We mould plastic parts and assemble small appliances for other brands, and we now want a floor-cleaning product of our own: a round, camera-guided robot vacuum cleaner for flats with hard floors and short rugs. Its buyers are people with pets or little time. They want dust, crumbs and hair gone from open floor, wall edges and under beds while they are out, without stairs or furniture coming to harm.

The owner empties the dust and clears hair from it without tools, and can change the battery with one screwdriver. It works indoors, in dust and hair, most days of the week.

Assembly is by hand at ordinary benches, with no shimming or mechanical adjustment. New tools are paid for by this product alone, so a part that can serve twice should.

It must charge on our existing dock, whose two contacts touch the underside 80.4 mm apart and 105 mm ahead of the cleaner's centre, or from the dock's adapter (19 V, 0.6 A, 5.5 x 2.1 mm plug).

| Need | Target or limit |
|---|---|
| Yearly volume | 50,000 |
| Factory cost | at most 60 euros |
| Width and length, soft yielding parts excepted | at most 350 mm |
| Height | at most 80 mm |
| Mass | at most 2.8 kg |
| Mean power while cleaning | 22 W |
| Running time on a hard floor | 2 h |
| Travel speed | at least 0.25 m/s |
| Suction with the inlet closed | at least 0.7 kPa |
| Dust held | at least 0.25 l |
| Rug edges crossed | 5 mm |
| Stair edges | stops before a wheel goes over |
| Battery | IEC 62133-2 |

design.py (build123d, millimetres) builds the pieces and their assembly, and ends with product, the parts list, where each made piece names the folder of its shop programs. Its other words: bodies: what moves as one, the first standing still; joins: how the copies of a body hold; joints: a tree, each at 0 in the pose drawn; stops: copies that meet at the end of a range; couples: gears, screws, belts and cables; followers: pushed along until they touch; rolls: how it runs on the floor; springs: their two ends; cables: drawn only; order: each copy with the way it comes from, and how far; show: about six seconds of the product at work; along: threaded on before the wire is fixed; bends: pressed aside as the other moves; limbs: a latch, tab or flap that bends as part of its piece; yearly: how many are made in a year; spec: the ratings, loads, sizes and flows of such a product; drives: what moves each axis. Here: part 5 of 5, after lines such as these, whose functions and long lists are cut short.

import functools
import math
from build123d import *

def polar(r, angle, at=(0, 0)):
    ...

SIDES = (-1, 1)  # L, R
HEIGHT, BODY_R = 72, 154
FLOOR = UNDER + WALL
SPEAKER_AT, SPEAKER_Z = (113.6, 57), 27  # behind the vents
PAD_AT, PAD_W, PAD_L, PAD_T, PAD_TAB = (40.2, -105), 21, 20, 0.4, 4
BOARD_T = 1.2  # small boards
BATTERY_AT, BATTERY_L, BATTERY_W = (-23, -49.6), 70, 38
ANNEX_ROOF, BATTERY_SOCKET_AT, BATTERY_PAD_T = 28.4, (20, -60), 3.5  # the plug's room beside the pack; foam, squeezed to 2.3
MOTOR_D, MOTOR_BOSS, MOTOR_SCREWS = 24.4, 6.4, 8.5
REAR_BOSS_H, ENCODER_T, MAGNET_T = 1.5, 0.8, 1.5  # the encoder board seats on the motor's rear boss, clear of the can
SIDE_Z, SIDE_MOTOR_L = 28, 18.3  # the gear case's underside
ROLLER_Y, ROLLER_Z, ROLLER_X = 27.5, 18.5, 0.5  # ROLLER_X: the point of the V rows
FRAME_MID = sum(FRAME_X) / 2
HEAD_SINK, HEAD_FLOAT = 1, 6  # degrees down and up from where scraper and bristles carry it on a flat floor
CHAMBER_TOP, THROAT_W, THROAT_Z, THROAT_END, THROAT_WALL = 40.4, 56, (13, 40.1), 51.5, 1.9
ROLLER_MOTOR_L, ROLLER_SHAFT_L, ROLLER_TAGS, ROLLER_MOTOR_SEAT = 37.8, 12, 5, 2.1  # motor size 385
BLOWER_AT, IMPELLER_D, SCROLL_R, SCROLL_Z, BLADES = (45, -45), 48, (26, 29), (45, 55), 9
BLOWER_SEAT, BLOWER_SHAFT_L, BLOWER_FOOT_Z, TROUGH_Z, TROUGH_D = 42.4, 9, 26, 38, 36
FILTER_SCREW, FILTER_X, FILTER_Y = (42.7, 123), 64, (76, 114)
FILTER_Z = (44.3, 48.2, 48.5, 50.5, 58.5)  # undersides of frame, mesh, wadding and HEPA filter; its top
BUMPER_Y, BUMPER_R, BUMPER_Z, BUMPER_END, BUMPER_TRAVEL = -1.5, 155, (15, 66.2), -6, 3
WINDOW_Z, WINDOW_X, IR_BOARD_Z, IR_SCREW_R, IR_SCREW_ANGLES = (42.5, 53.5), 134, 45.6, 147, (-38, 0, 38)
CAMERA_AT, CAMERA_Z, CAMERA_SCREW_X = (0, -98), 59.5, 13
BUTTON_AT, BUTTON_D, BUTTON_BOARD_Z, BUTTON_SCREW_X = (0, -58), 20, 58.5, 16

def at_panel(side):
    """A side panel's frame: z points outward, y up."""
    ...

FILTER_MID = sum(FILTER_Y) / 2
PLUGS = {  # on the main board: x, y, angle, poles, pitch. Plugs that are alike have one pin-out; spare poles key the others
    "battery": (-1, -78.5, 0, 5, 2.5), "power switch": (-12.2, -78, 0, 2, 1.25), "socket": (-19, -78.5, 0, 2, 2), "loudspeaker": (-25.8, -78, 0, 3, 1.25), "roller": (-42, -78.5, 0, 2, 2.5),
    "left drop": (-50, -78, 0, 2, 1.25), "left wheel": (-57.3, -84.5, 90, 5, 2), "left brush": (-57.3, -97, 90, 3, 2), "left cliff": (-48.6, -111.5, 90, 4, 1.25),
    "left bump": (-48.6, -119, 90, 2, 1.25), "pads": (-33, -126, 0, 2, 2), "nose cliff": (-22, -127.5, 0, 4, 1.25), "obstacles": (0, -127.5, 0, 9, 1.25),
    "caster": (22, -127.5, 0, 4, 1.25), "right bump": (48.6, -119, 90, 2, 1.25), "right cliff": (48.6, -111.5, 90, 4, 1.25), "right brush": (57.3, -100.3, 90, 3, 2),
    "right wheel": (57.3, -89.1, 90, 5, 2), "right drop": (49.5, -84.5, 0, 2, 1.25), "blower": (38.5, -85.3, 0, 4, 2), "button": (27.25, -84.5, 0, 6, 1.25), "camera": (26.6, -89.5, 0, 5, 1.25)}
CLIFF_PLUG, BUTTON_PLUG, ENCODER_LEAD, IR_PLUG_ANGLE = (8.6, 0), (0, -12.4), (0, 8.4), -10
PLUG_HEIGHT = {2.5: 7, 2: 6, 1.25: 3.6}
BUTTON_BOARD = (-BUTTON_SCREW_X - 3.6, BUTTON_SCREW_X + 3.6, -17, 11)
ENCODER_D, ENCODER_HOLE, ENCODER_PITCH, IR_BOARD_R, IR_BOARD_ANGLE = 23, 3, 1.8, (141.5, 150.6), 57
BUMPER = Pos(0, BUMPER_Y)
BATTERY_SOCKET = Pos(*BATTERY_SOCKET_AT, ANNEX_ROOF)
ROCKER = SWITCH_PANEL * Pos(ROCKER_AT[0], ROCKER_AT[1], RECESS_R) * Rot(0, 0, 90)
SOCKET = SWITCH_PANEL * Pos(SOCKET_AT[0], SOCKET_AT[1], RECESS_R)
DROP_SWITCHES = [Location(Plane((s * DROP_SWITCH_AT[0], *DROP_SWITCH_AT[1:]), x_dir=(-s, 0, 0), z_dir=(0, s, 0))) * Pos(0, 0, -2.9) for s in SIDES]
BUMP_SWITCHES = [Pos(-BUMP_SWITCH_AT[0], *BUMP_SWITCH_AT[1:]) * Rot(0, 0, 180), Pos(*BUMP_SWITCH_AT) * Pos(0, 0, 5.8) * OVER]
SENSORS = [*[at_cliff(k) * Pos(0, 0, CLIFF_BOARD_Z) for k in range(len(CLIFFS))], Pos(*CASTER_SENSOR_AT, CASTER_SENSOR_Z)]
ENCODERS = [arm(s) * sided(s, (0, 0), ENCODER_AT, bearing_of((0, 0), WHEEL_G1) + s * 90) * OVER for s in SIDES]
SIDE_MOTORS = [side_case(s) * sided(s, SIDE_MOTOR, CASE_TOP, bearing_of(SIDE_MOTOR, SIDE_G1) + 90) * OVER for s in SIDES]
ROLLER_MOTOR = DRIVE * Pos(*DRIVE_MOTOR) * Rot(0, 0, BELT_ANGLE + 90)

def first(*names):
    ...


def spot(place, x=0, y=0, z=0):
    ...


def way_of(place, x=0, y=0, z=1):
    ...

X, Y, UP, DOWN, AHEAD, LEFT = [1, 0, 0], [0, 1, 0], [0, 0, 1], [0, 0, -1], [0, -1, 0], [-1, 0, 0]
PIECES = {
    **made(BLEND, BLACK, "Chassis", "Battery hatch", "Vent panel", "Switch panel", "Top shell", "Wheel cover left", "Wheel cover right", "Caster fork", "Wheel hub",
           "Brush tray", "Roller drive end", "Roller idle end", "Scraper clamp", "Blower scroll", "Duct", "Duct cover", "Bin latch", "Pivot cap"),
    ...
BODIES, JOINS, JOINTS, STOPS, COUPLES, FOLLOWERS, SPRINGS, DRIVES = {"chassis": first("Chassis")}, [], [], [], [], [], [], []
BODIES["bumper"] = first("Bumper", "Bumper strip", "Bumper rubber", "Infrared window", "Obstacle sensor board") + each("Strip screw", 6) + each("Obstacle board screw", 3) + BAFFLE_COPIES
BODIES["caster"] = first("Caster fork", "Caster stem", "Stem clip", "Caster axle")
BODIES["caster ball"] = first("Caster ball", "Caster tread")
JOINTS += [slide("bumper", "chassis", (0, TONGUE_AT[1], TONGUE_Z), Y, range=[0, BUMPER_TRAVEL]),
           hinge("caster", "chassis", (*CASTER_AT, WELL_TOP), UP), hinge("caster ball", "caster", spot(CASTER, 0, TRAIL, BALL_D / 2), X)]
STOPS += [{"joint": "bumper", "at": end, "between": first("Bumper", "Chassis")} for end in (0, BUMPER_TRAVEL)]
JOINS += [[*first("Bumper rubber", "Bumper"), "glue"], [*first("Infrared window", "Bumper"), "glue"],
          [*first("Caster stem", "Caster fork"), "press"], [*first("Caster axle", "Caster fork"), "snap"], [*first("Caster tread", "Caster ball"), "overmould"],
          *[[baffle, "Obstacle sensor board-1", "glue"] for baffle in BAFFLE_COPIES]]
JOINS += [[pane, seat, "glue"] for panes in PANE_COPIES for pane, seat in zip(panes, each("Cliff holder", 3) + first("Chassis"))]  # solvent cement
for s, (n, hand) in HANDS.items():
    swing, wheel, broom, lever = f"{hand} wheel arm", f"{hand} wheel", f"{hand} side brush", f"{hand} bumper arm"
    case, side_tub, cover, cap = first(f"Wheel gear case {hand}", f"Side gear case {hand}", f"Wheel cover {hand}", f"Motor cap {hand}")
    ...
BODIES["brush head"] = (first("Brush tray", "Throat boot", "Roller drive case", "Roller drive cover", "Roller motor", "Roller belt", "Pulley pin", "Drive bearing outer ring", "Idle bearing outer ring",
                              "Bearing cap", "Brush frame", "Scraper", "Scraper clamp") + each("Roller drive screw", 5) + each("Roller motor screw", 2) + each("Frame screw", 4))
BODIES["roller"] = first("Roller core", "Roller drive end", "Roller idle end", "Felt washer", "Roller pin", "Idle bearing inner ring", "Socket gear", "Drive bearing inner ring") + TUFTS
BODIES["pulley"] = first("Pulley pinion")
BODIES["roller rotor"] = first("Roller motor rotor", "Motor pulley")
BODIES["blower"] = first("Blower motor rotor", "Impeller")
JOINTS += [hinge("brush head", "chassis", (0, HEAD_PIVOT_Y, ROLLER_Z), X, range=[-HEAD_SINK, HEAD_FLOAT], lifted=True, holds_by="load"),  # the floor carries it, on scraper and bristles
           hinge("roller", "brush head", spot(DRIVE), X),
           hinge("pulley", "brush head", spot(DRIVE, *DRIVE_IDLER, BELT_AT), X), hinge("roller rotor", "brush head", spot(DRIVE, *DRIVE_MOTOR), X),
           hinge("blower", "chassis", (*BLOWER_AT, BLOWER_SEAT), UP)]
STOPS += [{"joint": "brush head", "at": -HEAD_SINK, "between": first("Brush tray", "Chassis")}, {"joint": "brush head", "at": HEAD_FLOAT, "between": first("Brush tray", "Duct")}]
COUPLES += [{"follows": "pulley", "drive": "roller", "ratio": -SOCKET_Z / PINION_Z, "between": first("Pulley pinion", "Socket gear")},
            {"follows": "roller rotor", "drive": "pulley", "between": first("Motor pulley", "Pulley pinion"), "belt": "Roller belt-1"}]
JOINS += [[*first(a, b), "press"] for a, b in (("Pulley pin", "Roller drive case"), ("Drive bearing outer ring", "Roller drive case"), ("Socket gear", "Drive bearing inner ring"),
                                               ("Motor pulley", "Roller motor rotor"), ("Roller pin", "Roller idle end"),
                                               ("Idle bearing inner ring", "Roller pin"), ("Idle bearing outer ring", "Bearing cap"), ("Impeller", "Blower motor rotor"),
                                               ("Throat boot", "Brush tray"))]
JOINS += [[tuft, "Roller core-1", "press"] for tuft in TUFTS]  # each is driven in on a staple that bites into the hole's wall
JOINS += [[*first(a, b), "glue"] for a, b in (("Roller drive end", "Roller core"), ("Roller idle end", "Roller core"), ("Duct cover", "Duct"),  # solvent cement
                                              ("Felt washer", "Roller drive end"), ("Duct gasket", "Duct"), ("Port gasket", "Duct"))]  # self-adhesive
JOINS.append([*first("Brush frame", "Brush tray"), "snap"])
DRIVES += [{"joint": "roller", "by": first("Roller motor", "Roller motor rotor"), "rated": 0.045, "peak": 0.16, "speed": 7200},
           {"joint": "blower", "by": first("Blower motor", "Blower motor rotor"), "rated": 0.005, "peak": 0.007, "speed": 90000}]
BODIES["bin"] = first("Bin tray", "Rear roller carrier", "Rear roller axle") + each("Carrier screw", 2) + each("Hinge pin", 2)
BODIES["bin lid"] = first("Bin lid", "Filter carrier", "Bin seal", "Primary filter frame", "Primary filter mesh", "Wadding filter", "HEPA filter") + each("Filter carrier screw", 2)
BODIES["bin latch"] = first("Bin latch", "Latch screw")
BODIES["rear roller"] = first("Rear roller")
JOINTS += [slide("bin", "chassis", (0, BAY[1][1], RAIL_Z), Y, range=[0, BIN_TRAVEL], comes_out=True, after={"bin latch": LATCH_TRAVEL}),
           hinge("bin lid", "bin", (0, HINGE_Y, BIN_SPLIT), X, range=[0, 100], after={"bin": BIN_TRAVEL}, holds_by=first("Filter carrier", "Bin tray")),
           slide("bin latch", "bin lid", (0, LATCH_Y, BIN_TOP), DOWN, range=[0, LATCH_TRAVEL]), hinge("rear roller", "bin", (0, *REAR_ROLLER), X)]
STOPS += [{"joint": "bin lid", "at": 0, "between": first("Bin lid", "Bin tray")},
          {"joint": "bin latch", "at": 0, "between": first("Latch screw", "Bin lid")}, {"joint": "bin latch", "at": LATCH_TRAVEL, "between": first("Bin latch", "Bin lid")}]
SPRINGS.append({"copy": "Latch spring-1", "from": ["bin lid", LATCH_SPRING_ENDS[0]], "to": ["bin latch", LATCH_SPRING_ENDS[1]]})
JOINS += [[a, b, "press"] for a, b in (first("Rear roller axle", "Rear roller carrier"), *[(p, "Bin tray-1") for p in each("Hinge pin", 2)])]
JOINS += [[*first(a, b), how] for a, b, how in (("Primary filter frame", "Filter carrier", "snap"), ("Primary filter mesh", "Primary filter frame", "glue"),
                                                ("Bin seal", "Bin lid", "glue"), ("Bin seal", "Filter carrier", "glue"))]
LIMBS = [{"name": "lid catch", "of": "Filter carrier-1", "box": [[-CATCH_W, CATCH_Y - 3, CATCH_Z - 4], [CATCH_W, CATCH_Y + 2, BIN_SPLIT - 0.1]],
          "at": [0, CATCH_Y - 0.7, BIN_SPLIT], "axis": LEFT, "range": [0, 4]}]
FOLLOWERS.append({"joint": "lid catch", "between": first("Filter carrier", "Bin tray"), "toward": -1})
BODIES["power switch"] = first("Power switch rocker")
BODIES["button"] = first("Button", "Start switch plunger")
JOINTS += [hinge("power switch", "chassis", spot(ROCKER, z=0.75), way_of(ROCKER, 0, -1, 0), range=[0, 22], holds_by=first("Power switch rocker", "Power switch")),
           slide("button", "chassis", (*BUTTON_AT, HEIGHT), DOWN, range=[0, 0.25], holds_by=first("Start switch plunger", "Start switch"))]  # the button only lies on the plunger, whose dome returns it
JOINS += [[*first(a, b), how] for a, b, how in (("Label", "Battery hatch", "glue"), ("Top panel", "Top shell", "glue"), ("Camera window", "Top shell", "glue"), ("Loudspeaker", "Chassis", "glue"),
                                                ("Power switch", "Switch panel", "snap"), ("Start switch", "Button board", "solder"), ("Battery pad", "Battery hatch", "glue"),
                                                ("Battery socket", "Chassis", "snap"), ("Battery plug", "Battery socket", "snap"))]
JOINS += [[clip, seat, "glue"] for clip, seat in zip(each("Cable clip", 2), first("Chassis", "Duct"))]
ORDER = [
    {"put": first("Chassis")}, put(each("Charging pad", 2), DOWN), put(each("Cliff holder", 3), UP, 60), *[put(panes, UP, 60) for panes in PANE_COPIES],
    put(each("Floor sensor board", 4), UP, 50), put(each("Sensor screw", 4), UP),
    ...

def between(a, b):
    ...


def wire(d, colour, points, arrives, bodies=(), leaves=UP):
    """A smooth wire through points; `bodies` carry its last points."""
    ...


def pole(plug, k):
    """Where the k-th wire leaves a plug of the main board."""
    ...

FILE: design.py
def lead(plug, d, colours, ends, arrives, way, bodies=(), poles=None, twists=None):
    """Wires that run side by side from a plug along a way, each to its own end; a single one is a sheathed cable. twists: degrees by which they turn at each point of the way."""
    middle, row, steps = (PLUGS[plug][3] + 1) / 2, Vector(polar(1, PLUGS[plug][2])), []
    line = [pole(plug, middle), *map(Vector, way), sum(map(Vector, ends), Vector()) / len(ends)]
    for a, c, twist in zip(line, line[2:], twists or [0] * len(way)):
        row = (row - between(a, c) * row.dot(between(a, c))).normalized().rotate(Axis((0, 0, 0), between(a, c)), twist)
        steps.append(row * (d + 0.1))
    poles = poles or (range(1, len(colours) + 1) if len(colours) > 1 else [middle])
    return [wire(d, colour, [pole(plug, at), *[p + step * (k - (len(colours) - 1) / 2) for p, step in zip(line[1:], steps)], Vector(end)], arrives, bodies)
            for k, (colour, at, end) in enumerate(zip(colours, poles, ends))]


def motor_tags(place, length, tags=3):
    return [spot(place, s * MOTOR_SCREWS, 0, 0.8 - length - tags) for s in SIDES]


def pigtail(k, colour):
    """A wire from the pack's end, down along the hatch and up into its plug."""
    (x, y), end = BATTERY_SOCKET_AT, BATTERY_AT[0] + BATTERY_L / 2
    points = [(end, -35 - 1.4 * k, 21), (x + 0.5 - 1.4 * k, -42, 17.5), (x - 1.4 * k, y + 6.5 + 2.5 * k, 15.4), (x - 0.5 * k, y + 1.6 + 2.5 * k, 17), (x, y + 2.5 * k, ANNEX_ROOF - 7.5)]
    return wire(1.3, colour, list(map(Vector, points)), UP, leaves=X)


def switch_tags(place):
    return [spot(place, x, -4.4, 2.9) for x in (-5.08, 0)]


def sensor_plug(k):
    return [spot(SENSORS[k], CLIFF_PLUG[0] + 1.25 * n, CLIFF_PLUG[1], BOARD_T + PLUG_HEIGHT[1.25]) for n in (-1.5, -0.5, 0.5, 1.5)]


def lying_plug(y, board_z):
    return [(1.25 * (k - 1.5), y, board_z + BOARD_T + 1.7) for k in range(4)]


def pad_tab(s):
    return [(s * PAD_AT[0], PAD_AT[1] + PAD_L / 2 + 2, FLOOR + PAD_T + 0.5)]


def encoder_lead(n):
    """The pads of the motor's two wires, and of the encoder's three-core cable."""
    return [spot(ENCODERS[n], ENCODER_LEAD[0] + k * ENCODER_PITCH, ENCODER_LEAD[1], ENCODER_T + 0.6) for k in (-2, -1, 1)]


POWER, SIGNAL, SHEATH = ("red", "black"), ("white", "black"), ("black",)
SENSOR, WHEEL, DATA = ("red", "yellow", "black", "blue"), ("red", "blue", "grey"), ("red", "black", "white", "green")
BATTERY, BATTERY_LEADS = ("red", "red", "white", "black", "black"), [spot(BATTERY_SOCKET, 0, 2.5 * k, 4.4) for k in range(-2, 3)]
OBSTACLE_PLUG = BUMPER * Rot(0, 0, IR_PLUG_ANGLE) * Pos(0, -IR_BOARD_R[0] - 0.5, IR_BOARD_Z + BOARD_T + 1.7)

CABLES = [
    *[pigtail(k, colour) for k, colour in zip(range(-2, 3), BATTERY)],
    *lead("battery", 1.3, BATTERY, BATTERY_LEADS, DOWN, [(12, -71, 63.5), (22, -77, 55), (26, -72.5, 48), (20, -65, 41)]),
    *lead("power switch", 0.9, SIGNAL, [spot(ROCKER, x, 0, -16) for x in (0, 5)], way_of(ROCKER),
          [(-14, -75.5, 61), (-21.5, -59.5, 65), (-28, -40.5, 62.5), (-38.5, -20, 59), (-67, 21.5, 52.5), (-79.5, 39.5, 49.5), (-88.5, 50.5, 47.5)]),
    *lead("socket", 1.3, POWER, [spot(SOCKET, x, 0, -13) for x in (-1.8, 1.8)][::-1], way_of(SOCKET),
          [(-19.5, -74.5, 61.5), (-24, -58, 61.5), (-30.5, -40.5, 60.5), (-59.5, 6, 58), (-81.5, 37.5, 58.5), (-98.5, 47, 60), (-111.5, 49, 50)]),
    *lead("pads", 1.3, ("red",), pad_tab(-1), (0.1, -0.8, -0.6), [(-40.5, -129, 62.5), (-49.5, -131.5, 52.5), (-48.5, -117.5, 42)], poles=[1]),
    *lead("pads", 1.3, ("black",), pad_tab(1), (0.1, -1, -0.4), [(-26.5, -127.5, 62), (-4.5, -132.5, 48), (26, -103, 36.5), (37, -89, 20)], poles=[2]),
    *lead("left wheel", 1.2, WHEEL, encoder_lead(0), (-0.3, 0.8, -0.8),
          [(-53.5, -77, 63), (-54, -62.5, 58.5), (-65.5, -47, 58.5), (-79.5, -49.5, 48)], ["left wheel arm"] * 2, poles=[1, 2, 4]),
    *lead("right wheel", 1.2, WHEEL, encoder_lead(1), (0.4, 0.7, -1),
          [(58, -82.5, 62.5), (55.5, -70, 60.5), (63.5, -61, 60), (77, -43.5, 61), (81, -49, 45.5)], ["right wheel arm"] * 2, poles=[1, 2, 4]),
    # red goes to the R motor's plus tag and to the L motor's minus tag, so that the brushes turn against each other and both sweep inward
    *lead("left brush", 1.1, POWER, motor_tags(SIDE_MOTORS[0], SIDE_MOTOR_L), (-0.8, 0.6, 0), [(-58.5, -97, 59.5), (-61, -95, 61.5)], twists=(40, 40)),
    *lead("right brush", 1.1, POWER, motor_tags(SIDE_MOTORS[1], SIDE_MOTOR_L)[::-1], (0.8, 0.7, 0), [(58.5, -100.5, 59.5), (61, -98.5, 61.5)]),
    *lead("roller", 1.3, POWER, motor_tags(ROLLER_MOTOR, ROLLER_MOTOR_L, ROLLER_TAGS), (-1, 0.1, -0.1),
          [(-38.5, -57, 62), (-34, -35, 58.5), (-32.5, -26.5, 56), (-31.5, -20.5, 51)], ["brush head"]),
    *lead("blower", 2.4, SHEATH, [(BLOWER_AT[0], BLOWER_AT[1] - 12.5, BLOWER_SEAT - 19.6)], Y,
          [(41.5, -83.5, 63), (48.5, -79, 64.5), (54.5, -75.5, 57), (46, -76, 36.5), (46, -68, 24.5)]),
    *lead("left drop", 0.9, SIGNAL, switch_tags(DROP_SWITCHES[0]), (0, -0.9, -0.3), [(-52.5, -75, 58), (-58.5, -67, 58), (-64.5, -57.5, 54.5), (-78.5, -28, 40)]),
    *lead("right drop", 0.9, SIGNAL, switch_tags(DROP_SWITCHES[1])[::-1], (0, -1, -0.3), [(54.5, -82, 60), (65, -71.5, 46.5), (75.5, -64, 47.5), (79.5, -40.5, 44.5), (81.5, -28.5, 43)]),
    *lead("left bump", 0.9, SIGNAL, switch_tags(BUMP_SWITCHES[0])[::-1], (0.1, -0.9, -0.4), [(-52, -119.5, 57.5), (-57, -120.5, 55), (-53, -119, 39)]),
    *lead("right bump", 0.9, SIGNAL, switch_tags(BUMP_SWITCHES[1])[::-1], (0, -0.9, -0.4), [(52, -119.5, 57.5), (57, -120, 54.5)]),
    # the floor sensors' leads are wired pole for pole
    *lead("nose cliff", 0.9, SENSOR, sensor_plug(0), DOWN, [(-31, -124.5, 63), (-35, -133.5, 62.5), (0, -136, 45.5)]),
    *lead("right cliff", 0.9, SENSOR, sensor_plug(1), DOWN,
          [(52.5, -110.5, 58), (64, -106, 56), (76, -101, 53), (89, -96, 50), (102, -91.5, 46.5), (109.5, -88.5, 41)], twists=(0, 45, 45, 45, 45, 0)),
    *lead("left cliff", 0.9, SENSOR, sensor_plug(2), DOWN,
          [(-52.5, -110.5, 58), (-66, -104.5, 55.5), (-80.5, -98, 52), (-93, -93.5, 48.5), (-106, -90.5, 44.5), (-110, -90.5, 40.5)], twists=(0, -45, -45, -45, -45, 0)),
    *lead("caster", 0.9, SENSOR, sensor_plug(3), DOWN, [(21.5, -133, 58), (20.5, -137, 51), (16.5, -119, 45.5)]),
    *lead("obstacles", 2.4, SHEATH, [spot(OBSTACLE_PLUG)], way_of(OBSTACLE_PLUG, 0, -1, 0), [(-3, -124.5, 62), (-11, -122.5, 64.5), (-19.5, -125.5, 61.5)], ["bumper"]),
    # camera and button hang in the top shell: their loops let it be lifted 130 mm with both plugs in
    *lead("camera", 0.9, DATA, lying_plug(CAMERA_AT[1] - 12.5, CAMERA_Z), Y,
          [(30, -96, 60), (28, -111, 59.5), (12, -117, 59), (-22, -117, 59), (-40, -108, 60), (-36, -93, 62), (-24, -98, 63.5), (-20, -111, 63.5), (-8, -117.5, 63.5)]),
    *lead("button", 0.9, DATA, lying_plug(BUTTON_AT[1] - BUTTON_BOARD[2], BUTTON_BOARD_Z)[::-1], AHEAD,
          [(26, -78, 61.5), (23, -62, 63), (22.5, -47, 62.5), (16, -32, 60), (4, -14, 58.5), (-10, -2, 58), (-22, -9, 58), (-17, -24, 59), (-3, -31, 62.5)]),
    *lead("loudspeaker", 0.9, POWER, [(SPEAKER_AT[0] + x, SPEAKER_AT[1] - 13, SPEAKER_Z) for x in (-1.5, 1.5)], DOWN,
          [(-19, -52, 56.5), (-10, -41, 57.5), (7.5, -17, 55.5), (45, -18, 38), (55.5, -5, 36), (72.5, -2.5, 33.5), (85.5, 8, 41), (88.7, 18.5, 55), (88.7, 36.5, 45.5), (89, 41.5, 43), (91, 57, 41)]),
]

SWEEP = {"left side brush": 540, "right side brush": 540, "roller": 1080, "blower": 3600}

product = {
    "name": "Robot vacuum cleaner",
    "yearly": 50000,
    "pieces": PIECES, "bodies": BODIES, "joins": JOINS, "joints": JOINTS, "stops": STOPS, "couples": COUPLES, "followers": FOLLOWERS, "springs": SPRINGS, "drives": DRIVES,
    "limbs": LIMBS, "bends": [first("Throat boot", wall) for wall in ("Duct", "Port gasket")],  # the port holds the boot's rear end still, so that its folds bend as the head floats
    "rolls": {"along": AHEAD, "wheels": [["left wheel", "Tyre-1"], ["right wheel", "Tyre-2"], ["caster ball", "Caster tread-1"]]},
    # Rails. Every lead plugs into the main board; the plugs' names are those in PLUGS.
    #   14.4 V, 6 A: battery (its plug lies behind the hatch; "battery" has two 3 A poles each way, and the thermistor), 6 A fuse, then the master MOSFET DMP3013.
    #     The rocker ("power switch") carries only that MOSFET's gate, and so cuts all drives. All limits together: 2 x 0.7 + 2.5 + 2 x 0.5 + 0.8 + 0.15 = 5.85 A.
    #     Mean draw 1.25 A on a hard floor with the blower at its normal speed (2 h); 2 A with every drive at its rating.
    #   19 V, 0.6 A: side socket ("socket") or the two pads ("pads"), through the charger MAX1873T to the fuse; it needs neither the controller nor the rocker
    #   5 V, 2 A: step-down converter AP63205, fed through diodes from the battery or from the 19 V; 3.3 V, 0.25 A: regulator MCP1700, for controller and gyroscope
    #   5 V switched, off in sleep: camera module ("camera"), amplifier PAM8302 ("loudspeaker"), and regulator AMS1117 (3.3 V, 0.8 A) for encoders and infrared sensors
    # Drives. No motor has a brake. The controller pulses the 12 V motors to hold their speed on 14.4 to 16.8 V.
    #   When the running mean passes 22 W, it slows blower and roller, the blower only as far as 0.7 kPa allows.
    #   wheel motors: a bridge DRV8870 each, whose shunt holds them to 0.7 A (0.5 N m at the wheel); "left wheel" and "right wheel" also carry supply and signal of the Hall encoders
    #   side brush motors, 0.5 A stalled, and roller motor, 0.8 A, cut off at 2.5 A: a MOSFET (AO3400, DMN3008) with diode and shunt each ("left brush", "right brush", "roller")
    #   blower, 0.8 A at full speed: its own driver; "blower" carries supply, PWM and the speed signal
    # Inputs of the controller.
    #   on the board itself: the battery's voltage, and its current through a shunt beside the fuse, for the running mean
    #   analogue: cliff sensors ("nose cliff", "left cliff", "right cliff"), caster sensor ("caster"), obstacle sensors and dock receiver ("obstacles");
    #     the last pole of each pulses its emitters, so that daylight is read apart and taken off
    #   switched: "left bump", "right bump", "left drop", "right drop", and the start button with its lamps ("button")
    "cables": CABLES,
    "order": ORDER,
    "show": [{"move": {"roll": 250, **SWEEP}, "seconds": 2.5, "steady": True},
             {"move": {"bumper": BUMPER_TRAVEL, "brush head": HEAD_FLOAT}, "seconds": 0.5},
             {"move": {"bumper": 0, "brush head": 0, "caster": 180}, "seconds": 0.7},
             {"move": {"roll": 0, **{name: 2 * turn for name, turn in SWEEP.items()}}, "seconds": 2.5, "steady": True}],
    "spec": {"grams": 2500, "volts": 14.4, "watts": 22, "run_hours": 2, "size": [None, None, HEIGHT],
             "flows": [{"of": "air", "bar": 0.01, "in": [FRAME_MID, THROAT_END - 1, ROLLER_Z + 9], "out": [0, FILTER_MID, FILTER_Z[0] - 5], "bore": 10},  # brush to filter
                       {"of": "air", "bar": 0.01, "in": [0, FILTER_Y[0], FILTER_Z[4] + 3], "out": spot(at_panel(1), 12, 42, 148), "bore": 3}]},  # filter to vents
}
